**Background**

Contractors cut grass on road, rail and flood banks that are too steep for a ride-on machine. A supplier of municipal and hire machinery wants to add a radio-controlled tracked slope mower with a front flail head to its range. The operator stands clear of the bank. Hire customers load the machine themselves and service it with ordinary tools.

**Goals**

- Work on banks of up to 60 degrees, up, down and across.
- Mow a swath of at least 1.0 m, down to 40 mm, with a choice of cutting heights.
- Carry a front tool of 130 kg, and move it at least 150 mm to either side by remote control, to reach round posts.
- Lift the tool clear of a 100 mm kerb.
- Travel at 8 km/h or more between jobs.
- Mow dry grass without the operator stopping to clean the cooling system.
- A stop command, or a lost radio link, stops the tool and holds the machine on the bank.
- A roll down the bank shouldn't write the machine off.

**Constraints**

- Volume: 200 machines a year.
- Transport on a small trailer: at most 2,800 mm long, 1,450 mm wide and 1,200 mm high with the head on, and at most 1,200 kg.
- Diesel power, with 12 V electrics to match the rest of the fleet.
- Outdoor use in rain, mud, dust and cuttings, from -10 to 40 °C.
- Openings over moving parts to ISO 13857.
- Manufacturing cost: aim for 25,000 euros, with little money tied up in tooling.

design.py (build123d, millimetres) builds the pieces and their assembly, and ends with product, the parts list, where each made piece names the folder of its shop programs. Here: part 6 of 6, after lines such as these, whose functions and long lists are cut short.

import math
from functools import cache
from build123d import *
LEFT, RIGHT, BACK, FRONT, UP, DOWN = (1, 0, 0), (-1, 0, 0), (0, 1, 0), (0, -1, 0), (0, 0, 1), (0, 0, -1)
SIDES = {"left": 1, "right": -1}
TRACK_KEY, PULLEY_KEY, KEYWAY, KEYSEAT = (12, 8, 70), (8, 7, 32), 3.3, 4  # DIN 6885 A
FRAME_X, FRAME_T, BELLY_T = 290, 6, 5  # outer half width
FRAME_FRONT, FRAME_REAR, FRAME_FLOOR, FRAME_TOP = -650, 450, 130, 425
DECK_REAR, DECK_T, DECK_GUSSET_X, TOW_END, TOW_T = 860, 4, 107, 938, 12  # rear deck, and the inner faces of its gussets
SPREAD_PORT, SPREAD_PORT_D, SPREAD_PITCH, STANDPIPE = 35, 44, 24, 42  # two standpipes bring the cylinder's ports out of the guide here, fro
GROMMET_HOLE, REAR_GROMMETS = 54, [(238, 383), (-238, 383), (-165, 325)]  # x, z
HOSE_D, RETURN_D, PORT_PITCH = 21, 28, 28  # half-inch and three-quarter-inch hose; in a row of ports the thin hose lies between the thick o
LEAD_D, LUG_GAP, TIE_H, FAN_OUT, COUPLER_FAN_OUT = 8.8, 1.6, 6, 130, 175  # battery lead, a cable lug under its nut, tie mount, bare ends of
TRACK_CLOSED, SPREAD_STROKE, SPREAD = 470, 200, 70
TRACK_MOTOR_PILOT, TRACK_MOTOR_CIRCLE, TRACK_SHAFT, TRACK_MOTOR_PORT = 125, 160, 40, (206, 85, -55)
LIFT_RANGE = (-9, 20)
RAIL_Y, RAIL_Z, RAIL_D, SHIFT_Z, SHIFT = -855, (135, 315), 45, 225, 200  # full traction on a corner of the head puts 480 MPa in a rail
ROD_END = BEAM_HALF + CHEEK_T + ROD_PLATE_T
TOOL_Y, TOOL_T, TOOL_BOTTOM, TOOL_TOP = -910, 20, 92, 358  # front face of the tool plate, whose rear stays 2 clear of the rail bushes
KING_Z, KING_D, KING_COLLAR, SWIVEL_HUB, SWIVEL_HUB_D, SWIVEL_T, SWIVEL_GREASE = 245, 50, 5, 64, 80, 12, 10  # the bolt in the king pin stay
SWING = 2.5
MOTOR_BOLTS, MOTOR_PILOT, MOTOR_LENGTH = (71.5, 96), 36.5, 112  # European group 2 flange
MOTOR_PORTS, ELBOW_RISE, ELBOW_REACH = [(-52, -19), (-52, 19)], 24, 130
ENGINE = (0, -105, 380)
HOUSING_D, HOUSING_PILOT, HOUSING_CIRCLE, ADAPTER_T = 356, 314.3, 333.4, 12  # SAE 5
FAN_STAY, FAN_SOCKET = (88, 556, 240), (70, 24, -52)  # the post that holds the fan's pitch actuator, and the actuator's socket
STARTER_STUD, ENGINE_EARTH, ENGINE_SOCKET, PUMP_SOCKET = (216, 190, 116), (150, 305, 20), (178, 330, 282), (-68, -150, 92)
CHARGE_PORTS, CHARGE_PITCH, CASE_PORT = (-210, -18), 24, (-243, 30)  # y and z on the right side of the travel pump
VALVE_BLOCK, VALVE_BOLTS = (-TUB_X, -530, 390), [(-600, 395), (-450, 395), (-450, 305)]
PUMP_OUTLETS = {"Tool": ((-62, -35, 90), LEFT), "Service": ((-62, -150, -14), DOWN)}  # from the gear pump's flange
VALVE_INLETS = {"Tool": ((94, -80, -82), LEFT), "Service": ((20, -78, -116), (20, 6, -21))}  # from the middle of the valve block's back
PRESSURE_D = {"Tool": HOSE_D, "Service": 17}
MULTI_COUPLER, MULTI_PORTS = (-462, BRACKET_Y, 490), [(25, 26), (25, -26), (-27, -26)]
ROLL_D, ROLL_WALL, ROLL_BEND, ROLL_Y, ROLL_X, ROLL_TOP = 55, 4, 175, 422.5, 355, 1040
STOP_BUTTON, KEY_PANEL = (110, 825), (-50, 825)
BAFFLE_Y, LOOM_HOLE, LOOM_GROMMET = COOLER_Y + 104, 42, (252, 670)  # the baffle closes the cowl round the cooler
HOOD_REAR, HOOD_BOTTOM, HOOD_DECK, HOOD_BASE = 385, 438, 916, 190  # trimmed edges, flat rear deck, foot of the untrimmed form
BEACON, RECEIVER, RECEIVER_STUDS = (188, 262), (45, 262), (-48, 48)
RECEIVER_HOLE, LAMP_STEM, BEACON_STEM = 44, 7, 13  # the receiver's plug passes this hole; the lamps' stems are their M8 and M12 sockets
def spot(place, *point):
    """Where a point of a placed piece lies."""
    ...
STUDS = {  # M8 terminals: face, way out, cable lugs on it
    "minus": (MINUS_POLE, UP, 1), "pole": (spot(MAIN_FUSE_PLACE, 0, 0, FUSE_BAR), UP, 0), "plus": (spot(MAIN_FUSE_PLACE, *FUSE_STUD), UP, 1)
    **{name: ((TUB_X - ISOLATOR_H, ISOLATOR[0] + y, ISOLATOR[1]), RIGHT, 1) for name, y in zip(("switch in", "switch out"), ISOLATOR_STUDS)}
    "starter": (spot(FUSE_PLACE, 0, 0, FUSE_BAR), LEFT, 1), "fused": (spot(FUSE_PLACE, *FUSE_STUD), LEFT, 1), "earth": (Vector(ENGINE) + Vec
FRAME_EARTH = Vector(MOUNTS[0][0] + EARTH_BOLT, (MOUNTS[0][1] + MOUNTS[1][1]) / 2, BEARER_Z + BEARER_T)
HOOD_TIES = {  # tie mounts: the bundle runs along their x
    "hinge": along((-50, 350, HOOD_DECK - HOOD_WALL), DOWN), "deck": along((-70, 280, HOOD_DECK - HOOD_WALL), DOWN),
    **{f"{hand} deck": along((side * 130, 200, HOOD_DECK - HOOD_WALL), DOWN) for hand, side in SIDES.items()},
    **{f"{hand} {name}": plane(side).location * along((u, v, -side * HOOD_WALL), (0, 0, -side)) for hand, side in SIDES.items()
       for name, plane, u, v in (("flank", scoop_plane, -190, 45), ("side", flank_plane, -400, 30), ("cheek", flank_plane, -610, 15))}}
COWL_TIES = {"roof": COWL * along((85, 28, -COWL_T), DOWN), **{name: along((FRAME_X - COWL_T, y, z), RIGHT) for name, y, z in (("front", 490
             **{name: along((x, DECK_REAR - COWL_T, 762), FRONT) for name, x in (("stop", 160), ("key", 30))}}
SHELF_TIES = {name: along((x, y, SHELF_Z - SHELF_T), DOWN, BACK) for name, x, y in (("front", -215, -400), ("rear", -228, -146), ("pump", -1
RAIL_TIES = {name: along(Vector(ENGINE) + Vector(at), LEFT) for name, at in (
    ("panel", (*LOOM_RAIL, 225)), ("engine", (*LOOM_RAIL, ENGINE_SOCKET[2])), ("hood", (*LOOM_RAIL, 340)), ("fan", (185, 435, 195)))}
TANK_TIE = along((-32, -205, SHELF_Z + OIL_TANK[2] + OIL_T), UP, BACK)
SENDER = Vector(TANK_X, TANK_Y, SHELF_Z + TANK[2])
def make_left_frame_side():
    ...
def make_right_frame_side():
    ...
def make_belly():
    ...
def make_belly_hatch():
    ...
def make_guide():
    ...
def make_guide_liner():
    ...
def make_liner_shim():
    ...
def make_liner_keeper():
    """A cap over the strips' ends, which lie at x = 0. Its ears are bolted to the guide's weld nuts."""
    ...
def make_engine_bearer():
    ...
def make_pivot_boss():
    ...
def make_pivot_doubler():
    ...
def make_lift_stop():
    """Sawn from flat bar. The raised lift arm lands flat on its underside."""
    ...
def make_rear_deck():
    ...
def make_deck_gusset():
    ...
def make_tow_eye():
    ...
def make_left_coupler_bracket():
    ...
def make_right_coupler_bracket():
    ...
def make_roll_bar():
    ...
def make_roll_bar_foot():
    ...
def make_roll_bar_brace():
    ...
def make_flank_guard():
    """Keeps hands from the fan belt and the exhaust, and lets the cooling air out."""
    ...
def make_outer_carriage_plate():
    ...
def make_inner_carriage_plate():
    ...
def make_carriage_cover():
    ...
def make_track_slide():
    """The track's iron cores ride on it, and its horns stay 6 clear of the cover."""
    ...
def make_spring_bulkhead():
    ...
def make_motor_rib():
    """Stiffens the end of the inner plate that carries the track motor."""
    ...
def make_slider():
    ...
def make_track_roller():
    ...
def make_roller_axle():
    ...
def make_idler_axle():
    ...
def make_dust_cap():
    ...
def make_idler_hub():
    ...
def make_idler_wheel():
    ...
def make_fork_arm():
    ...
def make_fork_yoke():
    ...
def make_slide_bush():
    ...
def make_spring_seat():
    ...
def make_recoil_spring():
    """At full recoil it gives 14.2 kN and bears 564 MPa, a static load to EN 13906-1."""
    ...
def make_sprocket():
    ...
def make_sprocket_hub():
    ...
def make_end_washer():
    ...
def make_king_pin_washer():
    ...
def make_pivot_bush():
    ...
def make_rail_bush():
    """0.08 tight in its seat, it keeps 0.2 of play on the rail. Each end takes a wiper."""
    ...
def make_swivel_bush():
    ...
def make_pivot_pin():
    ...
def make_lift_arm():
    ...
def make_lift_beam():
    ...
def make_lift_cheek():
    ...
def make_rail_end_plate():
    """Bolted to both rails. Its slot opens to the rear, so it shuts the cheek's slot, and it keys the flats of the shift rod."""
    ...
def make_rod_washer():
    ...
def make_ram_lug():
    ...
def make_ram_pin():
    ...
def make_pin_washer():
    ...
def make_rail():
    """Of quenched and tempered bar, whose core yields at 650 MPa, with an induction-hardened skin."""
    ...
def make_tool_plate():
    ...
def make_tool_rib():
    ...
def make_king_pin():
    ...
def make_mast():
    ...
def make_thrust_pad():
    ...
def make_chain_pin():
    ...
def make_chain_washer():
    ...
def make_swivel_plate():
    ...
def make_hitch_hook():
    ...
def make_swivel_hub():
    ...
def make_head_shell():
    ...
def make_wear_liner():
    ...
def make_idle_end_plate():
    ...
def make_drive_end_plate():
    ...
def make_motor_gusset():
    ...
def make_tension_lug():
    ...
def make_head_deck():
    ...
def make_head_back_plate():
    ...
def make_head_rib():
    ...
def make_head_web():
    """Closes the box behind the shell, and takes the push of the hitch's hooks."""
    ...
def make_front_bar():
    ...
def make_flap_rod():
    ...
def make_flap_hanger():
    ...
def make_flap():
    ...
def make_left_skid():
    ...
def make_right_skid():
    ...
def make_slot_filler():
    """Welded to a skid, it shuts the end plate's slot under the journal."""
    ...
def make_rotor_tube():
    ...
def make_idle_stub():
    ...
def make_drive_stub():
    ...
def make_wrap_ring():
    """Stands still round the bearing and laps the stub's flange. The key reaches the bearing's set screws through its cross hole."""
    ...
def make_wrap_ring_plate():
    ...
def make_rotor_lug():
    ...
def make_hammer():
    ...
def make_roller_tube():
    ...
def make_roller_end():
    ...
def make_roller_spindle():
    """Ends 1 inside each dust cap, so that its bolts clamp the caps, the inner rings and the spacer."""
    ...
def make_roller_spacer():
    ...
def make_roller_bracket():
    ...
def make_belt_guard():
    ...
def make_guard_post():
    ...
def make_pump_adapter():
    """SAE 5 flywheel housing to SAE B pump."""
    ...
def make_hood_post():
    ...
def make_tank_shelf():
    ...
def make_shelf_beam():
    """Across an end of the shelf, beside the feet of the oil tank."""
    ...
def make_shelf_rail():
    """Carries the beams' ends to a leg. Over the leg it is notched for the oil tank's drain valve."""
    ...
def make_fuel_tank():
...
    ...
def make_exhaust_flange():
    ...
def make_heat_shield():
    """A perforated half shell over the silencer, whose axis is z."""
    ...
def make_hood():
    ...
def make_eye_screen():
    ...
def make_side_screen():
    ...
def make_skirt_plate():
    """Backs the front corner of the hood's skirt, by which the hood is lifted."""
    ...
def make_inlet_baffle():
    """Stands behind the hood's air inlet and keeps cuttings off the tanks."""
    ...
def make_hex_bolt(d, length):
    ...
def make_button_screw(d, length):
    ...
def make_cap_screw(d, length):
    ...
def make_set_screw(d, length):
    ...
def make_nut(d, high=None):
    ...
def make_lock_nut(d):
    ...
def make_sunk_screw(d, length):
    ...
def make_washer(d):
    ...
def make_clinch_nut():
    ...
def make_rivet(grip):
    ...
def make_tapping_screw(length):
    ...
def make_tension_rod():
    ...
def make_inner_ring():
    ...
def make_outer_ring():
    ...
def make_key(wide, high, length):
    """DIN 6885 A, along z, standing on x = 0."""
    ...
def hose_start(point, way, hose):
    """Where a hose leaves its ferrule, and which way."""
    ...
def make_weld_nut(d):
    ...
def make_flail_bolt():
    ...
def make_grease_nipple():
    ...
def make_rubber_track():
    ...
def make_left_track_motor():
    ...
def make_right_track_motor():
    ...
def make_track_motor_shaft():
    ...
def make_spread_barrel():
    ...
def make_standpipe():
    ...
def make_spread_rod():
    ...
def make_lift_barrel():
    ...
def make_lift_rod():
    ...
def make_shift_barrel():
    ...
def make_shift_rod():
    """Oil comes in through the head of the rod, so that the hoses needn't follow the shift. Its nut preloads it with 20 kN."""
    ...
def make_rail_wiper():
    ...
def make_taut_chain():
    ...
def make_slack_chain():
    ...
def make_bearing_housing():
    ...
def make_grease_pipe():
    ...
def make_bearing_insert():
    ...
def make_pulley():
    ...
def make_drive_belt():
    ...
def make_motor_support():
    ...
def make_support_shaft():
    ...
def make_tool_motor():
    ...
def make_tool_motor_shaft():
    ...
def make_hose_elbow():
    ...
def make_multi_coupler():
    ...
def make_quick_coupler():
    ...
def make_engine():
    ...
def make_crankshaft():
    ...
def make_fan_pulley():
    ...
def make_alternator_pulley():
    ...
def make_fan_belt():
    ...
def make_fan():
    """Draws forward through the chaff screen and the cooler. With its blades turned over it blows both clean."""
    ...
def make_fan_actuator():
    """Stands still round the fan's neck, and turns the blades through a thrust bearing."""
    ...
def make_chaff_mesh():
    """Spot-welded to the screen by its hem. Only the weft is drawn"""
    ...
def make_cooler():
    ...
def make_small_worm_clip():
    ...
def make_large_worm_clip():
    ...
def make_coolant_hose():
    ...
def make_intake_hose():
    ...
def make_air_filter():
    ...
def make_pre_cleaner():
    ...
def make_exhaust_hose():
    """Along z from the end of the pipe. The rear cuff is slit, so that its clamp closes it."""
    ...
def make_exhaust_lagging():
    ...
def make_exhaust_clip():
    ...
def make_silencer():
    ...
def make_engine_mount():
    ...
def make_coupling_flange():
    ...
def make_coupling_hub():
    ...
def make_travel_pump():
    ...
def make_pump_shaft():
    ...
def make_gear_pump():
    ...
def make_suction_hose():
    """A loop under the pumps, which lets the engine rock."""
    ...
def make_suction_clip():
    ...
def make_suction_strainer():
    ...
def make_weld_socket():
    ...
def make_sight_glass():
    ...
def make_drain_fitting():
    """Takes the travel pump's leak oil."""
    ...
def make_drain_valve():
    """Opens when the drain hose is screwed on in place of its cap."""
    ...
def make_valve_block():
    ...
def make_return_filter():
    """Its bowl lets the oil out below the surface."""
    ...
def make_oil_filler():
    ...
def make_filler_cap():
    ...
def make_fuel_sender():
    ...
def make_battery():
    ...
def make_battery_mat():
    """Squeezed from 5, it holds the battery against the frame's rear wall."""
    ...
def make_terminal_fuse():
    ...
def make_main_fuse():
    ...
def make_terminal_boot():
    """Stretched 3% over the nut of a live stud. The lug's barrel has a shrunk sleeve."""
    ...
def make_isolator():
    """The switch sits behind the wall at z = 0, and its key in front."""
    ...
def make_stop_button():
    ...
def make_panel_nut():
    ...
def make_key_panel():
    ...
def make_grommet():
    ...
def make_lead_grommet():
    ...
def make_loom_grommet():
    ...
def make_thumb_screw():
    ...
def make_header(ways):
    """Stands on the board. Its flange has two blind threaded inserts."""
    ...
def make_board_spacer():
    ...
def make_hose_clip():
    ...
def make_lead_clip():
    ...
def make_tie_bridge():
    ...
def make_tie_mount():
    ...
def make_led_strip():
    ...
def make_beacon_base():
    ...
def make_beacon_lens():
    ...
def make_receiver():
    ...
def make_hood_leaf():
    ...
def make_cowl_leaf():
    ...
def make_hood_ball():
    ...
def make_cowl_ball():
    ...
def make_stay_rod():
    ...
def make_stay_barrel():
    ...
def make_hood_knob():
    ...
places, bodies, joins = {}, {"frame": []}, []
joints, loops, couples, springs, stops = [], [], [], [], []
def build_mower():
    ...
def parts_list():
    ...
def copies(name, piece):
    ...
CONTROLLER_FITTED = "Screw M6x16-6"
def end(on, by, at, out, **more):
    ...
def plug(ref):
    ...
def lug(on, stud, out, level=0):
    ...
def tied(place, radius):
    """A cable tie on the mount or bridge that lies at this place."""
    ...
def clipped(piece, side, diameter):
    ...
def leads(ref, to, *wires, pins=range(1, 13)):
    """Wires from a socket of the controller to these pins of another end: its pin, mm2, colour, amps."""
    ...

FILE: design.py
def electrics():
    colours = ["orange", "yellow", "green", "blue", "violet", "grey", "white", "pink", "brown", "green", "blue"]
    key_socket = (KEY_PANEL[0], DECK_REAR - 22, KEY_PANEL[1] - 30)
    return [
        {"name": "Battery lead", "after": f"Nut M8-{len(STUDS)}", "ends": {"a": lug("Main fuse-1", "plus", FRONT), "b": lug("Isolator-1", "switch in", BACK)},
         "holds": clipped("Lead clip", 1, LEAD_D), "runs": [["a", 472, (68, 531, 374), (110, 526, 378), (171, 490, 345), (171, 447, 335), (235, 365, 335), "c1", 190, "b"]],
         "wires": [["BATT", "a.1", "b.1", "25 mm2 red flex", 40]]},
        {"name": "Starter lead", "after": f"Nut M8-{len(STUDS)}", "ends": {"a": lug("Isolator-1", "switch out", UP), "b": lug("Engine-1", "starter", DOWN)},
         "runs": [["a", 228, (200, 55, 380), "b"]], "wires": [["BATT", "a.1", "b.1", "25 mm2 red flex", 40]]},
        {"name": "Earth lead", "after": f"Nut M8-{len(STUDS)}", "ends": {"a": lug("Battery-1", "minus", (0.6, -1, 0)), "b": lug("Engine-1", "earth", BACK)},
         "runs": [["a", 598, (0, 510, 365), (110, 513, 378), (158, 482, 345), (159, 447, 335), (155, 340, 370), "b"]], "wires": [["GND", "a.1", "b.1", "25 mm2 black flex", 40]]},
        {"name": "Earth strap", "after": f"Nut M8-{len(STUDS)}", "ends": {"a": lug("Engine-1", "earth", DOWN, 2), "b": end("Engine bearer-1", "ring M8", FRAME_EARTH, RIGHT, row=UP)},
         "runs": [["a", 245, (165, 170, 290), "b"]], "wires": [["GND", "a.1", "b.1", "25 mm2 black flex", 40]]},
        {"name": "Supply", "after": CONTROLLER_FITTED, "ends": {"J1": plug("J1"), "plus": lug("Terminal fuse-1", "fused", FRONT), "minus": lug("Engine-1", "earth", UP, 1)},
         "holds": {"y": {"at": (215, -60, 545), "along": (0.2, 1, -1)}},
         "runs": [{"via": ["J1", 265, (125, -112, 695), (190, -100, 620), "y"], "cover": "braid"}, ["y", 120, "plus"], ["y", 390, (240, 100, 535), (165, 195, 480), "minus"]],
         "wires": [[net, f"J1.{pin}", f"{to}.1", f"1 mm2 {colour} flex", 3.3]
                   for net, to, colour, pins in (("BATT", "plus", "red", (1, 2, 3)), ("GND", "minus", "black", (4, 5, 6))) for pin in pins]},
        {"name": "Engine", "after": CONTROLLER_FITTED,
         "ends": {"J3": plug("J3"), "engine": end("Engine-1", "Deutsch 12", Vector(ENGINE) + Vector(ENGINE_SOCKET), LEFT, row=BACK),
                  "fan": end("Fan actuator-1", "Superseal 2", spot(places["Fan actuator"][0], *FAN_SOCKET), LEFT, row=BACK)},
         "holds": {"rail": tied(RAIL_TIES["engine"], 5), "pump": tied(RAIL_TIES["fan"], 2.5)},
         "runs": [{"via": ["J3", 345, (130, -45, 705), (235, 30, 690), "rail", 95, "engine"], "cover": "braid"},
                  {"via": ["rail", 230, (250, 235, 610), "pump", 225, (200, 420, 574), (160, 476, 574), "fan"], "cover": "sleeve"}],
         "wires": [*leads("J3", "engine", (1, 1, "black", 1.5), *((k, 1 if k <= 5 else 0.75, colours[k - 2], 1 if k == 5 else 0.15) for k in range(2, 9)), (9, 0.75, "black", 0.2), (10, 0.75, "red", 0.2)),
                   *leads("J3", "fan", (11, 1, "pink", 2), (12, 1, "black", 2))]},
        {"name": "Valves", "after": CONTROLLER_FITTED,
         "ends": {"J5": plug("J5"), "valves": end("Valve block-1", "Deutsch 12", Vector(VALVE_BLOCK) + Vector(112, -70, 16), LEFT, row=BACK)},
         "holds": {name: tied(SHELF_TIES[name], 6) for name in ("front", "rear")},
         "runs": [{"via": ["J5", 370, (-130, -32, 700), (-205, -45, 600), (-225, -85, 520), "rear", 256, "front", 315, (-190, -490, 498), (-105, -540, 440), "valves"], "cover": "braid"}],
         "wires": leads("J5", "valves", (1, 1, "black", 4), *((k, 1, colours[k - 2], 1.3) for k in range(2, 13)))},
        {"name": "Pump", "after": CONTROLLER_FITTED,
         "ends": {"J6": plug("J6"), "pump": end("Travel pump-1", "Deutsch 8", Vector(ENGINE) + Vector(PUMP_SOCKET) - Vector(0, ADAPTER_T, 0), RIGHT, row=BACK)},
         "holds": {"shelf": tied(SHELF_TIES["pump"], 5)}, "runs": [{"via": ["J6", 320, (-120, -64, 695), (-170, -70, 620), (-175, -85, 540), "shelf", 170, "pump"], "cover": "braid"}],
         "wires": leads("J6", "pump", (1, 1, "black", 1.2), *((k, 1, colours[k - 2], 1.2) for k in range(2, 9)))},
        {"name": "Fuel level", "after": CONTROLLER_FITTED,
         "ends": {"J7": plug("J7"), "sender": end("Fuel sender-1", "Superseal 2", SENDER + Vector(-44, 0, 12), RIGHT, row=BACK)},
         "holds": {"tank": tied(TANK_TIE, 2.5)}, "runs": [{"via": ["J7", 205, (-55, -120, 760), "tank", 225, (-15, -330, 782), "sender"], "cover": "sleeve"}],
         "wires": leads("J7", "sender", (1, 0.5, "yellow", 0.02), (2, 0.5, "black", 0.02))},
        {"name": "Panel", "after": "Pre cleaner-1",
         "ends": {"J4": {**plug("J4"), "after": CONTROLLER_FITTED}, "panel": end("Key panel-1", "Deutsch 6", key_socket, DOWN, row=LEFT),
                  "button": end("Stop button-1", "lead", (STOP_BUTTON[0], DECK_REAR - 36, STOP_BUTTON[1] - 10), DOWN)},
         "holds": {"rail": tied(RAIL_TIES["panel"], 4.5), **{name: tied(COWL_TIES[name], 4.5) for name in ("front", "rear", "stop", "key")}},
         "runs": [{"via": ["J4", 350, (125, -12, 695), (235, 30, 615), "rail", 350, (264, 420, 618), "front", 185, "rear", 290, (LOOM_GROMMET[0], BAFFLE_Y, LOOM_GROMMET[1]), (235, 820, 720), "stop", 132, "key", 95, "panel"], "cover": "braid"},
                  ["stop", 90, "button"]],
         "wires": [*leads("J4", "panel", (1, 0.75, "red", 2), (2, 0.75, "orange", 2), (3, 0.75, "black", 0.2), (4, 0.5, "yellow", 0.05), (5, 0.5, "green", 0.05)),
                   *leads("J4", "button", (6, 0.75, "orange", 0.04), (7, 0.75, "violet", 0.04), (8, 0.75, "orange", 0.04), (9, 0.75, "blue", 0.04))]},
        {"name": "Hood", "after": "Receiver-1",
         "ends": {"J2": {**plug("J2"), "after": "@hood"}, "radio": end("Receiver-1", "Deutsch 8", (*RECEIVER, HOOD_DECK - 10), DOWN),
                  "splices": {"by": "splice", "at": (240, 50, 728), "along": BACK, "row": UP, "pitch": 2},  # sealed; left and right part here, so each cavity of J2 takes one wire
                  **{f"{hand} beacon": end(f"Beacon base-{k}", "M12 4", (side * BEACON[0], BEACON[1], HOOD_DECK - BEACON_STEM), DOWN, exit=FRONT)
                     for k, (hand, side) in enumerate(SIDES.items(), 1)},
                  **{f"{hand} lamp": end(f"LED strip-{k}", "M8 4", spot(place, 0, 0, -LAMP_STEM), spot(place, *DOWN) - place.position)
                     for k, (hand, place) in enumerate(zip(SIDES, places["LED strip"]), 1)}},
         "holds": {"rail": {**tied(RAIL_TIES["hood"], 5), "after": "@hood"}, "roof": {**tied(COWL_TIES["roof"], 5), "after": "@hood"},
                   **{name: tied(place, 5 if " " not in name else 3) for name, place in HOOD_TIES.items()}},
         "runs": [{"via": ["J2", 275, (130, -78, 725), "splices", 105, "rail", 450, (225, 330, 810), (180, 425, 885), "roof", 290, (-20, 430, 893), (-105, 385, 893), "hinge"], "cover": "braid"},
                  {"via": ["hinge", 170, (15, 320, 865), "radio"], "cover": "sleeve"}, {"via": ["hinge", 150, (-5, 315, 900), "deck", 115, "right deck"], "cover": "sleeve"},
                  {"via": ["hinge", 290, (70, 320, 900), (85, 225, 900), "left deck"], "cover": "sleeve"},
                  *({"via": via, "cover": "sleeve"} for hand, side in SIDES.items() for via in (
                      [f"{hand} deck", 108, (side * 180, 215, 888), f"{hand} beacon"],
                      [f"{hand} deck", 460, (side * 250, 120, 860), (side * 312, 0, 775), f"{hand} flank", 212, f"{hand} side", 212, f"{hand} cheek", 165, (side * 205, -595, 722), f"{hand} lamp"]))],
         "wires": [*leads("J2", "radio", (1, 0.5, "orange", 0.2), (2, 0.5, "black", 0.2), (3, 0.5, "yellow", 0.05), (4, 0.5, "green", 0.05),
                          (5, 0.5, "violet", 0.04), (6, 0.5, "grey", 0.04), (7, 0.5, "blue", 0.04), (8, 0.5, "pink", 0.04)),
                   *leads("J2", "splices", (9, 0.5, "white", 0.6), (10, 0.5, "black", 0.6), (11, 0.5, "white", 0.6), (12, 0.5, "black", 0.6)),
                   *([net, f"splices.{k}", f"{hand} {to}.{pin}", f"0.5 mm2 {colour} flex", 0.3] for hand in SIDES for k, (net, to, pin, colour) in enumerate(
                       (("LAMPS", "lamp", 1, "white"), ("GND", "lamp", 3, "black"), ("BEACONS", "beacon", 1, "white"), ("GND", "beacon", 3, "black")), 1))]},
    ]


def fitting(copy, at, out, row=None, pitch=18):
    """A hose end, or a row of them, given in the frame of the unit that carries it."""
    piece, _, k = copy.rpartition("-")
    place = places[piece][int(k) - 1]
    return end(copy, "fitting", spot(place, *at), spot(place, *out) - place.position, **({"row": spot(place, *row) - place.position, "pitch": pitch} if row else {}))


def hoses(name, after, sizes, a, b, *way, holds=(), cover=None, kind="hydraulic hose", fan_out=FAN_OUT):
    """Hoses side by side between two rows of fittings. To a list of single fittings they fan out."""
    ends, holds, runs = {}, dict(holds), [{"via": ["a", *way, "b"], **({"cover": cover} if cover else {})}]
    for key, fittings, bare in (("a", a, fan_out), ("b", b, FAN_OUT)):
        if isinstance(fittings, dict):
            ends[key] = fittings
            continue
        out = fittings[0]["out"]
        holds[key] = {"at": sum((f["at"] for f in fittings), Vector()) / len(fittings) + out * bare, "along": out}
        for k, single in enumerate(fittings):
            ends[f"{key}{k}"] = single
            runs.append([key, math.ceil(1.01 * (single["at"] - holds[key]["at"]).length), f"{key}{k}"])
    return {"name": name, "after": after, "ends": ends, "holds": holds, "runs": runs,
            "cables": [{"kind": f"black {kind}", "colour": "black", "d": d, **{word: key if key in ends else f"{key}{k}" for word, key in (("from", "a"), ("to", "b"))}} for k, d in enumerate(sizes)]}


def hydraulics():
    def valve(*port):
        return fitting("Valve block-1", *port)

    def couplers(first, z, out):
        return [fitting(f"Quick coupler-{k}", (0, 0, z), out) for k in (first, first + 1)]

    def standpipes(k):
        return {**fitting(f"Spread barrel-{k}", (SPREAD_PORT, 0, 20 + STANDPIPE), UP, LEFT, SPREAD_PITCH), "on": f"Standpipe-{2 * k}"}

    pair, tool = (11, 11), (HOSE_D, 14, HOSE_D)
    power, tanks, tracks, head = "Cooler-1", CONTROLLER_FITTED, "Standpipe-4", "Bolt M16x35-2"
    found = [
        hoses("Tool hoses", head, (24, 24, 15), [fitting("Multi coupler-1", (x, -100, z), FRONT) for x, z in MULTI_PORTS],
              [*(fitting(f"Hose elbow-{k}", (-ELBOW_REACH, 0, ELBOW_RISE), RIGHT) for k in (1, 2)), fitting("Tool motor-1", (-MOTOR_LENGTH - 60, 0, 14), RIGHT)],
              1225, (-465, -740, 430), (-500, -900, 400), (-400, -1075, 440), (-170, -1130, 440), (80, -1090, 440), cover="spiral", fan_out=COUPLER_FAN_OUT),
        hoses("Tool supply", tracks, tool, valve((53, 109, 65), BACK, LEFT, PORT_PITCH), fitting("Multi coupler-1", (0, 30, 0), BACK, UP, PORT_PITCH),
              735, (-229, -200, 455), (-345, -75, 456), (-462, -200, 480), cover="spiral"),
        *(hoses(f"{name} pressure", power, (d,), fitting("Gear pump-1", *hose_start(*PUMP_OUTLETS[name], d)), valve(*hose_start(*VALVE_INLETS[name], d)), *way)
          for (name, d), way in zip(PRESSURE_D.items(), ((790, (120, -425, 478), (260, -522, 390), (120, -618, 300)), (245, (-130, -572, 210))))),
        hoses("Cooler feed", power, (RETURN_D,), valve((24, 109, -45), BACK), fitting("Cooler-1", (REAR_GROMMETS[2][0], 50, 1), DOWN),
              153, "c1", 231, "c2", 293, (-248, 110, 330), "c3", 575, (-165, 450, 325), (-165, 600, 312), holds=clipped("Hose clip", -1, RETURN_D)),
        hoses("Cooler return", power, (RETURN_D,), fitting("Cooler-1", (-200, -14, 70), FRONT), {**fitting("Return filter-1", (0, 52, 30), BACK), "after": tanks},
              955, (-250, 430, 510), (-258, 180, 580), (-235, 0, 750), cover="sleeve"),
        hoses("Charge and leak oil", power, (17, 14), valve((74, 109, -28), BACK, UP, CHARGE_PITCH), fitting("Travel pump-1", (-72, *CHARGE_PORTS), RIGHT, UP, CHARGE_PITCH), 190),
        hoses("Case drain", tanks, (17,), fitting("Travel pump-1", (-72, *CASE_PORT), RIGHT), fitting("Drain fitting-1", (0, 0, 20), UP), 170),
        hoses("Lift hoses", power, pair, valve((24, 30, -119), DOWN, BACK), fitting("Lift barrel-1", (-50, -70, 0), RIGHT, BACK), 280, (-175, -500, 180)),
        hoses("Left spread pipes", tracks, (8, 8), valve((SPREAD_PORT, 109, -85), BACK, LEFT, SPREAD_PITCH), standpipes(1), 110, kind="steel hydraulic pipe 8 x 1.5"),
        hoses("Right spread hoses", tracks, pair, valve((76, 109, -85), BACK, LEFT), standpipes(2), 610, (-130, -310, 275), (60, -260, 275), (190, -240, 320)),
        hoses("Fuel lines", tanks, (10, 10), fitting("Fuel sender-1", (0, 56, 11), BACK, LEFT), fitting("Engine-1", (195, 161, 279), FRONT, LEFT), 445, (185, -160, 780), (215, -60, 680), kind="fuel hose"),
        hoses("Shift hoses", head, pair, couplers(3, 60, UP), fitting("Shift rod-1", (ROD_END + 28, 0, 34), UP, BACK), 470, (495, -640, 465), (516, -820, 400)),
        *(hoses(f"{name} supply", tracks, pair, valve((108, y, 75), LEFT, BACK), couplers(first, -30, DOWN),
                length, (100, y + VALVE_BLOCK[1], 470), (x, -400, 462), (x, -200, 455), (335, turn, 449), cover="sleeve")
          for name, first, y, x, turn, length in (("Shift", 3, -42, 205, -60, 1120), ("Spare", 1, -78, 245, -105, 1035)))]
    reach, back, drop = TRACK_MOTOR_PORT
    for k, ((hand, side), (x, z)) in enumerate(zip(SIDES.items(), REAR_GROMMETS), 1):
        found.append(hoses(f"{hand.title()} travel hoses", tracks, (HOSE_D, 11, HOSE_D), fitting("Travel pump-1", (side * 82, -150, 0), (side, 0, 0), UP, PORT_PITCH),
                           fitting(f"{hand.title()} track motor-1", (-side * drop, back, -reach), BACK, UP, PORT_PITCH),
                           805, (x - side * 20, -110, z), (x, 200, z), "wall", 660, (x, 700, z), (side * 260, 820, 270), cover="spiral",
                           holds={"wall": {"by": f"Grommet-{k}", "at": (x, FRAME_REAR - BELLY_T / 2, z), "along": BACK}}))
    return found


def harnesses():
    return electrics() + hydraulics()


if __name__ == "__main__":
    mower = build_mower()
    assembly = Compound(children=[
        *copies("Belly", make_belly()),  # Belly
        *copies("Belly hatch", make_belly_hatch()),  # Belly hatch
        *copies("Left frame side", make_left_frame_side()),  # Left frame side
        *copies("Right frame side", make_right_frame_side()),  # Right frame side
        *copies("Guide", make_guide()),  # Guide
        *copies("Pivot boss", make_pivot_boss()),  # Pivot boss
        *copies("Pivot doubler", make_pivot_doubler()),  # Pivot doubler
        *copies("Lift stop", make_lift_stop()),  # Lift stop
        *copies("Engine bearer", make_engine_bearer()),  # Engine bearer
        *copies("Ram lug", make_ram_lug()),  # Ram lug
        *copies("Battery strap", make_battery_strap()),  # Battery strap
        *copies("Rear deck", make_rear_deck()),  # Rear deck
        *copies("Deck gusset", make_deck_gusset()),  # Deck gusset
        *copies("Tow eye", make_tow_eye()),  # Tow eye
        *copies("Guide liner", make_guide_liner()),  # Guide liner
        *copies("Liner shim", make_liner_shim()),  # Liner shim
        *copies("Liner keeper", make_liner_keeper()),  # Liner keeper
        *copies("Lift barrel", make_lift_barrel()),  # Lift barrel
        *copies("Lift rod", make_lift_rod()),  # Lift rod
        *copies("Lift beam", make_lift_beam()),  # Lift beam
        *copies("Lift cheek", make_lift_cheek()),  # Lift cheek
        *copies("Lift arm", make_lift_arm()),  # Lift arm
        *copies("Pivot bush", make_pivot_bush()),  # Pivot bush
        *copies("Grease nipple", make_grease_nipple()),  # Grease nipple
        *copies("Tool plate", make_tool_plate()),  # Tool plate
        *copies("King pin", make_king_pin()),  # King pin
        *copies("Tool rib", make_tool_rib()),  # Tool rib
        *copies("Rail bush", make_rail_bush()),  # Rail bush
        *copies("Rail wiper", make_rail_wiper()),  # Rail wiper
        *copies("Thrust pad", make_thrust_pad()),  # Thrust pad
        *copies("Mast", make_mast()),  # Mast
        *copies("Chain pin", make_chain_pin()),  # Chain pin
        *copies("Chain washer", make_chain_washer()),  # Chain washer
        *copies("Shift barrel", make_shift_barrel()),  # Shift barrel
        *copies("Shift rod", make_shift_rod()),  # Shift rod
        *copies("Rail", make_rail()),  # Rail
        *copies("Rail end plate", make_rail_end_plate()),  # Rail end plate
        *copies("Rod washer", make_rod_washer()),  # Rod washer
        *copies("End washer", make_end_washer()),  # End washer
        *copies("Pivot pin", make_pivot_pin()),  # Pivot pin
        *copies("Ram pin", make_ram_pin()),  # Ram pin
        *copies("Pin washer", make_pin_washer()),  # Pin washer
        *copies("Valve block", make_valve_block()),  # Valve block
        *copies("Battery hatch", make_battery_hatch()),  # Battery hatch
        *copies("Battery tray", make_battery_tray()),  # Battery tray
        *copies("Battery mat", make_battery_mat()),  # Battery mat
        *copies("Battery", make_battery()),  # Battery
        *copies("Isolator", make_isolator()),  # Isolator
        *copies("Panel nut", make_panel_nut()),  # Panel nut
        *copies("Grommet", make_grommet()),  # Grommet
        *copies("Lead grommet", make_lead_grommet()),  # Lead grommet
        *copies("Loom grommet", make_loom_grommet()),  # Loom grommet
        *copies("Lead clip", make_lead_clip()),  # Lead clip
        *copies("Hose clip", make_hose_clip()),  # Hose clip
        *copies("Engine mount", make_engine_mount()),  # Engine mount
        *copies("Engine", make_engine()),  # Engine
        *copies("Crankshaft", make_crankshaft()),  # Crankshaft
        *copies("Fan pulley", make_fan_pulley()),  # Fan pulley
        *copies("Alternator pulley", make_alternator_pulley()),  # Alternator pulley
        *copies("Fan belt", make_fan_belt()),  # Fan belt
        *copies("Coupling flange", make_coupling_flange()),  # Coupling flange
        *copies("Pump adapter", make_pump_adapter()),  # Pump adapter
        *copies("Travel pump", make_travel_pump()),  # Travel pump
        *copies("Pump shaft", make_pump_shaft()),  # Pump shaft
        *copies("Coupling hub", make_coupling_hub()),  # Coupling hub
        *copies("Gear pump", make_gear_pump()),  # Gear pump
        *copies("Large worm clip", make_large_worm_clip()),  # Large worm clip
        *copies("Intake hose", make_intake_hose()),  # Intake hose
        *copies("Air filter", make_air_filter()),  # Air filter
        *copies("Fan", make_fan()),  # Fan
        *copies("Fan actuator", make_fan_actuator()),  # Fan actuator
        *copies("Fan guard", make_fan_guard()),  # Fan guard
        *copies("Tie mount", make_tie_mount()),  # Tie mount
        *copies("Tie bridge", make_tie_bridge()),  # Tie bridge
        *copies("Terminal fuse", make_terminal_fuse()),  # Terminal fuse
        *copies("Main fuse", make_main_fuse()),  # Main fuse
        *copies("Terminal boot", make_terminal_boot()),  # Terminal boot
        *copies("Coolant hose", make_coolant_hose()),  # Coolant hose
        *copies("Small worm clip", make_small_worm_clip()),  # Small worm clip
        *copies("Cooler", make_cooler()),  # Cooler
        *copies("Suction hose", make_suction_hose()),  # Suction hose
        *copies("Suction clip", make_suction_clip()),  # Suction clip
        *copies("Left coupler bracket", make_left_coupler_bracket()),  # Left coupler bracket
        *copies("Right coupler bracket", make_right_coupler_bracket()),  # Right coupler bracket
        *copies("Multi coupler", make_multi_coupler()),  # Multi coupler
        *copies("Quick coupler", make_quick_coupler()),  # Quick coupler
        *copies("Tank shelf", make_tank_shelf()),  # Tank shelf
        *copies("Shelf beam", make_shelf_beam()),  # Shelf beam
        *copies("Shelf rail", make_shelf_rail()),  # Shelf rail
        *copies("Controller tray", make_controller_tray()),  # Controller tray
        *copies("Controller shield", make_controller_shield()),  # Controller shield
        *copies("Inlet baffle", make_inlet_baffle()),  # Inlet baffle
        *copies("Clinch nut", make_clinch_nut()),  # Clinch nut
        *copies("Tank stop", make_tank_stop()),  # Tank stop
        *copies("Hood post", make_hood_post()),  # Hood post
        *copies("Fuel tank", make_fuel_tank()),  # Fuel tank
        *copies("Filler cap", make_filler_cap()),  # Filler cap
        *copies("Fuel sender", make_fuel_sender()),  # Fuel sender
        *copies("Tank strap", make_tank_strap()),  # Tank strap
        *copies("Oil tank", make_oil_tank()),  # Oil tank
        *copies("Oil tank tray", make_oil_tank_tray()),  # Oil tank tray
        *copies("Oil tank side", make_oil_tank_side()),  # Oil tank side
        *copies("Oil baffle", make_oil_baffle()),  # Oil baffle
        *copies("Tank ring", make_tank_ring()),  # Tank ring
        *copies("Weld socket", make_weld_socket()),  # Weld socket
        *copies("Oil filler", make_oil_filler()),  # Oil filler
        *copies("Sight glass", make_sight_glass()),  # Sight glass
        *copies("Return filter", make_return_filter()),  # Return filter
        *copies("Suction strainer", make_suction_strainer()),  # Suction strainer
        *copies("Drain fitting", make_drain_fitting()),  # Drain fitting
        *copies("Drain valve", make_drain_valve()),  # Drain valve
        *copies("Controller case", make_controller_case()),  # Controller case
        *copies("Controller board", make_controller_board()),  # Controller board
        *copies("Board spacer", make_board_spacer()),  # Board spacer
        *copies("Lid screw", make_tapping_screw(13)),  # Lid screw
        *copies("Lid gasket", make_lid_gasket()),  # Lid gasket
        *copies("Header 2", make_header(2)),  # Header 2
        *copies("Header 6", make_header(6)),  # Header 6
        *copies("Header 8", make_header(8)),  # Header 8
        *copies("Header 12", make_header(12)),  # Header 12
        *copies("Controller lid", make_controller_lid()),  # Controller lid
        *copies("Flank guard", make_flank_guard()),  # Flank guard
        *copies("Rear cowl", make_rear_cowl()),  # Rear cowl
        *copies("Rear grille", make_rear_grille()),  # Rear grille
        *copies("Cooler baffle", make_cooler_baffle()),  # Cooler baffle
        *copies("Chaff screen", make_chaff_screen()),  # Chaff screen
        *copies("Chaff mesh", make_chaff_mesh()),  # Chaff mesh
        *copies("Service cover", make_service_cover()),  # Service cover
        *copies("Thumb screw", make_thumb_screw()),  # Thumb screw
        *copies("Key panel", make_key_panel()),  # Key panel
        *copies("Stop button", make_stop_button()),  # Stop button
        *copies("Exhaust pipe", make_exhaust_pipe()),  # Exhaust pipe
        *copies("Exhaust flange", make_exhaust_flange()),  # Exhaust flange
        *copies("Exhaust clip", make_exhaust_clip()),  # Exhaust clip
        *copies("Exhaust hose", make_exhaust_hose()),  # Exhaust hose
        *copies("Exhaust lagging", make_exhaust_lagging()),  # Exhaust lagging
        *copies("Roll bar", make_roll_bar()),  # Roll bar
        *copies("Roll bar foot", make_roll_bar_foot()),  # Roll bar foot
        *copies("Roll bar brace", make_roll_bar_brace()),  # Roll bar brace
        *copies("Pre cleaner", make_pre_cleaner()),  # Pre cleaner
        *copies("Silencer", make_silencer()),  # Silencer
        *copies("Heat shield", make_heat_shield()),  # Heat shield
        *copies("Inner carriage plate", make_inner_carriage_plate()),  # Inner carriage plate
        *copies("Carriage cover", make_carriage_cover()),  # Carriage cover
        *copies("Track slide", make_track_slide()),  # Track slide
        *copies("Spring bulkhead", make_spring_bulkhead()),  # Spring bulkhead
        *copies("Outer carriage plate", make_outer_carriage_plate()),  # Outer carriage plate
        *copies("Slider", make_slider()),  # Slider

        *copies("Motor rib", make_motor_rib()),  # Motor rib
        *copies("Spread barrel", make_spread_barrel()),  # Spread barrel
        *copies("Spread rod", make_spread_rod()),  # Spread rod
        *copies("Standpipe", make_standpipe()),  # Standpipe
        *copies("Fork yoke", make_fork_yoke()),  # Fork yoke
        *copies("Fork arm", make_fork_arm()),  # Fork arm
        *copies("Tension rod", make_tension_rod()),  # Tension rod
        *copies("Spring seat", make_spring_seat()),  # Spring seat
        *copies("Recoil spring", make_recoil_spring()),  # Recoil spring
        *copies("Idler hub", make_idler_hub()),  # Idler hub
        *copies("Idler wheel", make_idler_wheel()),  # Idler wheel
        *copies("Idler axle", make_idler_axle()),  # Idler axle
        *copies("Outer ring", make_outer_ring()),  # Outer ring
        *copies("Inner ring", make_inner_ring()),  # Inner ring
        *copies("Dust cap", make_dust_cap()),  # Dust cap
        *copies("Slide bush", make_slide_bush()),  # Slide bush
        *copies("Track roller", make_track_roller()),  # Track roller
        *copies("Roller axle", make_roller_axle()),  # Roller axle
        *copies("Left track motor", make_left_track_motor()),  # Left track motor
        *copies("Track motor shaft", make_track_motor_shaft()),  # Track motor shaft
        *copies("Key 12x8", make_key(*TRACK_KEY)),  # Key 12x8
        *copies("Sprocket hub", make_sprocket_hub()),  # Sprocket hub
        *copies("Sprocket", make_sprocket()),  # Sprocket
        *copies("Rubber track", make_rubber_track()),  # Rubber track
        *copies("Right track motor", make_right_track_motor()),  # Right track motor
        *copies("Hood", make_hood()),  # Hood
        *copies("LED strip", make_led_strip()),  # LED strip
        *copies("Eye screen", make_eye_screen()),  # Eye screen
        *copies("Rivet", make_rivet(5)),  # Rivet
        *copies("Long rivet", make_rivet(6)),  # Long rivet
        *copies("Skirt plate", make_skirt_plate()),  # Skirt plate
        *copies("Side screen", make_side_screen()),  # Side screen
        *copies("Beacon base", make_beacon_base()),  # Beacon base
        *copies("Beacon lens", make_beacon_lens()),  # Beacon lens
        *copies("Hood leaf", make_hood_leaf()),  # Hood leaf
        *copies("Cowl leaf", make_cowl_leaf()),  # Cowl leaf
        *copies("Receiver", make_receiver()),  # Receiver
        *copies("Hood ball", make_hood_ball()),  # Hood ball
        *copies("Stay barrel", make_stay_barrel()),  # Stay barrel
        *copies("Stay rod", make_stay_rod()),  # Stay rod
        *copies("Cowl ball", make_cowl_ball()),  # Cowl ball
        *copies("Hood knob", make_hood_knob()),  # Hood knob
        *copies("Swivel plate", make_swivel_plate()),  # Swivel plate
        *copies("Swivel hub", make_swivel_hub()),  # Swivel hub
        *copies("Hitch hook", make_hitch_hook()),  # Hitch hook
        *copies("Swivel bush", make_swivel_bush()),  # Swivel bush
        *copies("Taut chain", make_taut_chain()),  # Taut chain
        *copies("Slack chain", make_slack_chain()),  # Slack chain
        *copies("King pin washer", make_king_pin_washer()),  # King pin washer
        *copies("Head shell", make_head_shell()),  # Head shell
        *copies("Drive end plate", make_drive_end_plate()),  # Drive end plate
        *copies("Idle end plate", make_idle_end_plate()),  # Idle end plate
        *copies("Front bar", make_front_bar()),  # Front bar
        *copies("Head rib", make_head_rib()),  # Head rib
        *copies("Head back plate", make_head_back_plate()),  # Head back plate
        *copies("Head deck", make_head_deck()),  # Head deck
        *copies("Head web", make_head_web()),  # Head web
        *copies("Flap hanger", make_flap_hanger()),  # Flap hanger
        *copies("Motor gusset", make_motor_gusset()),  # Motor gusset
        *copies("Tension lug", make_tension_lug()),  # Tension lug
        *copies("Wear liner", make_wear_liner()),  # Wear liner
        *copies("Guard post", make_guard_post()),  # Guard post
        *copies("Rotor tube", make_rotor_tube()),  # Rotor tube
        *copies("Drive stub", make_drive_stub()),  # Drive stub
        *copies("Idle stub", make_idle_stub()),  # Idle stub
        *copies("Rotor lug", make_rotor_lug()),  # Rotor lug
        *copies("Hammer", make_hammer()),  # Hammer
        *copies("Flail bolt", make_flail_bolt()),  # Flail bolt
        *copies("Wrap ring plate", make_wrap_ring_plate()),  # Wrap ring plate
        *copies("Wrap ring", make_wrap_ring()),  # Wrap ring
        *copies("Bearing housing", make_bearing_housing()),  # Bearing housing
        *copies("Bearing insert", make_bearing_insert()),  # Bearing insert
        *copies("Grease pipe", make_grease_pipe()),  # Grease pipe
        *copies("Roller tube", make_roller_tube()),  # Roller tube
        *copies("Roller end", make_roller_end()),  # Roller end
        *copies("Roller spindle", make_roller_spindle()),  # Roller spindle
        *copies("Roller spacer", make_roller_spacer()),  # Roller spacer
        *copies("Roller bracket", make_roller_bracket()),  # Roller bracket
        *copies("Flap", make_flap()),  # Flap
        *copies("Flap rod", make_flap_rod()),  # Flap rod
        *copies("Left skid", make_left_skid()),  # Left skid
        *copies("Right skid", make_right_skid()),  # Right skid
        *copies("Slot filler", make_slot_filler()),  # Slot filler
        *copies("Motor support", make_motor_support()),  # Motor support
        *copies("Support shaft", make_support_shaft()),  # Support shaft
        *copies("Tool motor", make_tool_motor()),  # Tool motor
        *copies("Tool motor shaft", make_tool_motor_shaft()),  # Tool motor shaft
        *copies("Hose elbow", make_hose_elbow()),  # Hose elbow
        *copies("Key 8x7", make_key(*PULLEY_KEY)),  # Key 8x7
        *copies("Pulley", make_pulley()),  # Pulley
        *copies("Drive belt", make_drive_belt()),  # Drive belt
        *copies("Belt guard", make_belt_guard()),  # Belt guard
        *copies("Bolt M8x12", make_hex_bolt(8, 12)),  # Bolt M8x12
        *copies("Bolt M8x16", make_hex_bolt(8, 16)),  # Bolt M8x16
        *copies("Bolt M8x20", make_hex_bolt(8, 20)),  # Bolt M8x20
        *copies("Bolt M8x25", make_hex_bolt(8, 25)),  # Bolt M8x25
        *copies("Bolt M8x40", make_hex_bolt(8, 40)),  # Bolt M8x40
        *copies("Bolt M10x12", make_hex_bolt(10, 12)),  # Bolt M10x12
        *copies("Bolt M10x20", make_hex_bolt(10, 20)),  # Bolt M10x20
        *copies("Bolt M10x25", make_hex_bolt(10, 25)),  # Bolt M10x25
        *copies("Bolt M10x30", make_hex_bolt(10, 30)),  # Bolt M10x30
        *copies("Bolt M12x25", make_hex_bolt(12, 25)),  # Bolt M12x25
        *copies("Bolt M12x30", make_hex_bolt(12, 30)),  # Bolt M12x30
        *copies("Bolt M12x35", make_hex_bolt(12, 35)),  # Bolt M12x35
        *copies("Bolt M12x40", make_hex_bolt(12, 40)),  # Bolt M12x40
        *copies("Bolt M16x30", make_hex_bolt(16, 30)),  # Bolt M16x30
        *copies("Bolt M16x35", make_hex_bolt(16, 35)),  # Bolt M16x35
        *copies("Bolt M16x60", make_hex_bolt(16, 60)),  # Bolt M16x60
        *copies("Cap screw M8x30", make_cap_screw(8, 30)),  # Cap screw M8x30
        *copies("Cap screw M8x45", make_cap_screw(8, 45)),  # Cap screw M8x45
        *copies("Cap screw M10x30", make_cap_screw(10, 30)),  # Cap screw M10x30
        *copies("Lock nut M5", make_lock_nut(5)),  # Lock nut M5
        *copies("Lock nut M6", make_lock_nut(6)),  # Lock nut M6
        *copies("Lock nut M8", make_lock_nut(8)),  # Lock nut M8
        *copies("Lock nut M10", make_lock_nut(10)),  # Lock nut M10
        *copies("Lock nut M12", make_lock_nut(12)),  # Lock nut M12
        *copies("Lock nut M20", make_lock_nut(20)),  # Lock nut M20
        *copies("Nut M8", make_nut(8)),  # Nut M8
        *copies("Nut M20", make_nut(20)),  # Nut M20
        *copies("Screw M3x10", make_button_screw(3, 10)),  # Screw M3x10
        *copies("Screw M4x8", make_button_screw(4, 8)),  # Screw M4x8
        *copies("Screw M6x8", make_button_screw(6, 8)),  # Screw M6x8
        *copies("Screw M6x10", make_button_screw(6, 10)),  # Screw M6x10
        *copies("Screw M6x16", make_button_screw(6, 16)),  # Screw M6x16
        *copies("Screw M6x20", make_button_screw(6, 20)),  # Screw M6x20
        *copies("Screw M10x20", make_button_screw(10, 20)),  # Screw M10x20
        *copies("Set screw M6x6", make_set_screw(6, 6)),  # Set screw M6x6
        *copies("Set screw M8x16", make_set_screw(8, 16)),  # Set screw M8x16
        *copies("Sunk screw M8x25", make_sunk_screw(8, 25)),  # Sunk screw M8x25
        *copies("Sunk screw M12x30", make_sunk_screw(12, 30)),  # Sunk screw M12x30
        *copies("Thin nut M12", make_nut(12, 6)),  # Thin nut M12
        *copies("Thin nut M20", make_nut(20, 10)),  # Thin nut M20
        *copies("Washer M5", make_washer(5)),  # Washer M5
        *copies("Washer M6", make_washer(6)),  # Washer M6
        *copies("Washer M10", make_washer(10)),  # Washer M10
        *copies("Weld nut M8", make_weld_nut(8)),  # Weld nut M8
        *copies("Weld nut M10", make_weld_nut(10)),  # Weld nut M10
        *copies("Weld nut M12", make_weld_nut(12)),  # Weld nut M12
        *copies("Weld nut M16", make_weld_nut(16)),  # Weld nut M16
    ])
    product = {
        "name": "Remote-controlled tracked slope mower",
        "yearly": 200,
        "pieces": parts_list(),
        "bodies": bodies,
        "joins": joins,  # steel is MAG-welded, the exhaust TIG-welded
        "joints": joints,
        "stops": stops,
        "loops": loops,
        "couples": couples,
        "springs": springs,
        "slings": [[f"{piece}-1", "tool plate", "head"] for piece in ("Taut chain", "Slack chain")],
        "drives": [  # a cylinder's brake is its load-holding valve
            {"joint": "crank", "by": ["Engine-1", "Crankshaft-1"], "rated": 71, "peak": 86, "speed": 18000},
            *({"joint": f"{hand} sprocket", "by": [f"{hand.title()} track motor-1", f"Track motor shaft-{k}"], "rated": 720, "peak": 940, "speed": 833, "brake": True}
              for k, hand in enumerate(SIDES, 1)),
            *({"joint": f"{hand} spread", "by": [f"Spread barrel-{k}", f"Spread rod-{k}"], "rated": 13700, "peak": 22000, "speed": 40, "brake": True}
              for k, hand in enumerate(SIDES, 1)),
            {"joint": "lift", "by": ["Lift barrel-1", "Lift rod-1"], "rated": 2900, "peak": 3600, "speed": 10, "brake": True},  # 180 bar on the ram's shortest lever
            {"joint": "side shift", "by": ["Shift rod-1", "Shift barrel-1"], "rated": 12000, "peak": 13700, "speed": 80, "brake": True},
            {"joint": "tool motor", "by": ["Tool motor-1", "Tool motor shaft-1"], "rated": 44, "peak": 49, "speed": 18000},
        ],
        "tools": [{"on": "Tool plate-1", "at": (0, TOOL_Y, KING_Z), "payload_kg": 130}],
        "harnesses": harnesses(),
        "order": mower.steps,
        "show": [
            {"move": {"left spread": SPREAD_STROKE - SPREAD, "right spread": SPREAD_STROKE - SPREAD, "lift": LIFT_RANGE[1], "crank": 720}, "seconds": 1.5},
            {"move": {"side shift": SHIFT, "tool motor": -720, "crank": 1440}, "seconds": 1},
            {"move": {"lift": 0, "tool motor": -1800, "crank": 2160}, "seconds": 1},
            {"move": {"left sprocket": 360, "right sprocket": 360, "side shift": -SHIFT, "head swing": SWING, "tool motor": -4680, "crank": 3960}, "seconds": 2.5, "steady": True},
            {"move": {"left spread": 0, "right spread": 0, "side shift": 0, "head swing": 0, "tool motor": -5400, "crank": 4680}, "seconds": 1},
        ],
        "spec": {"size": [None, None, ROLL_TOP], "grams": 980000, "volts": 12},
    }
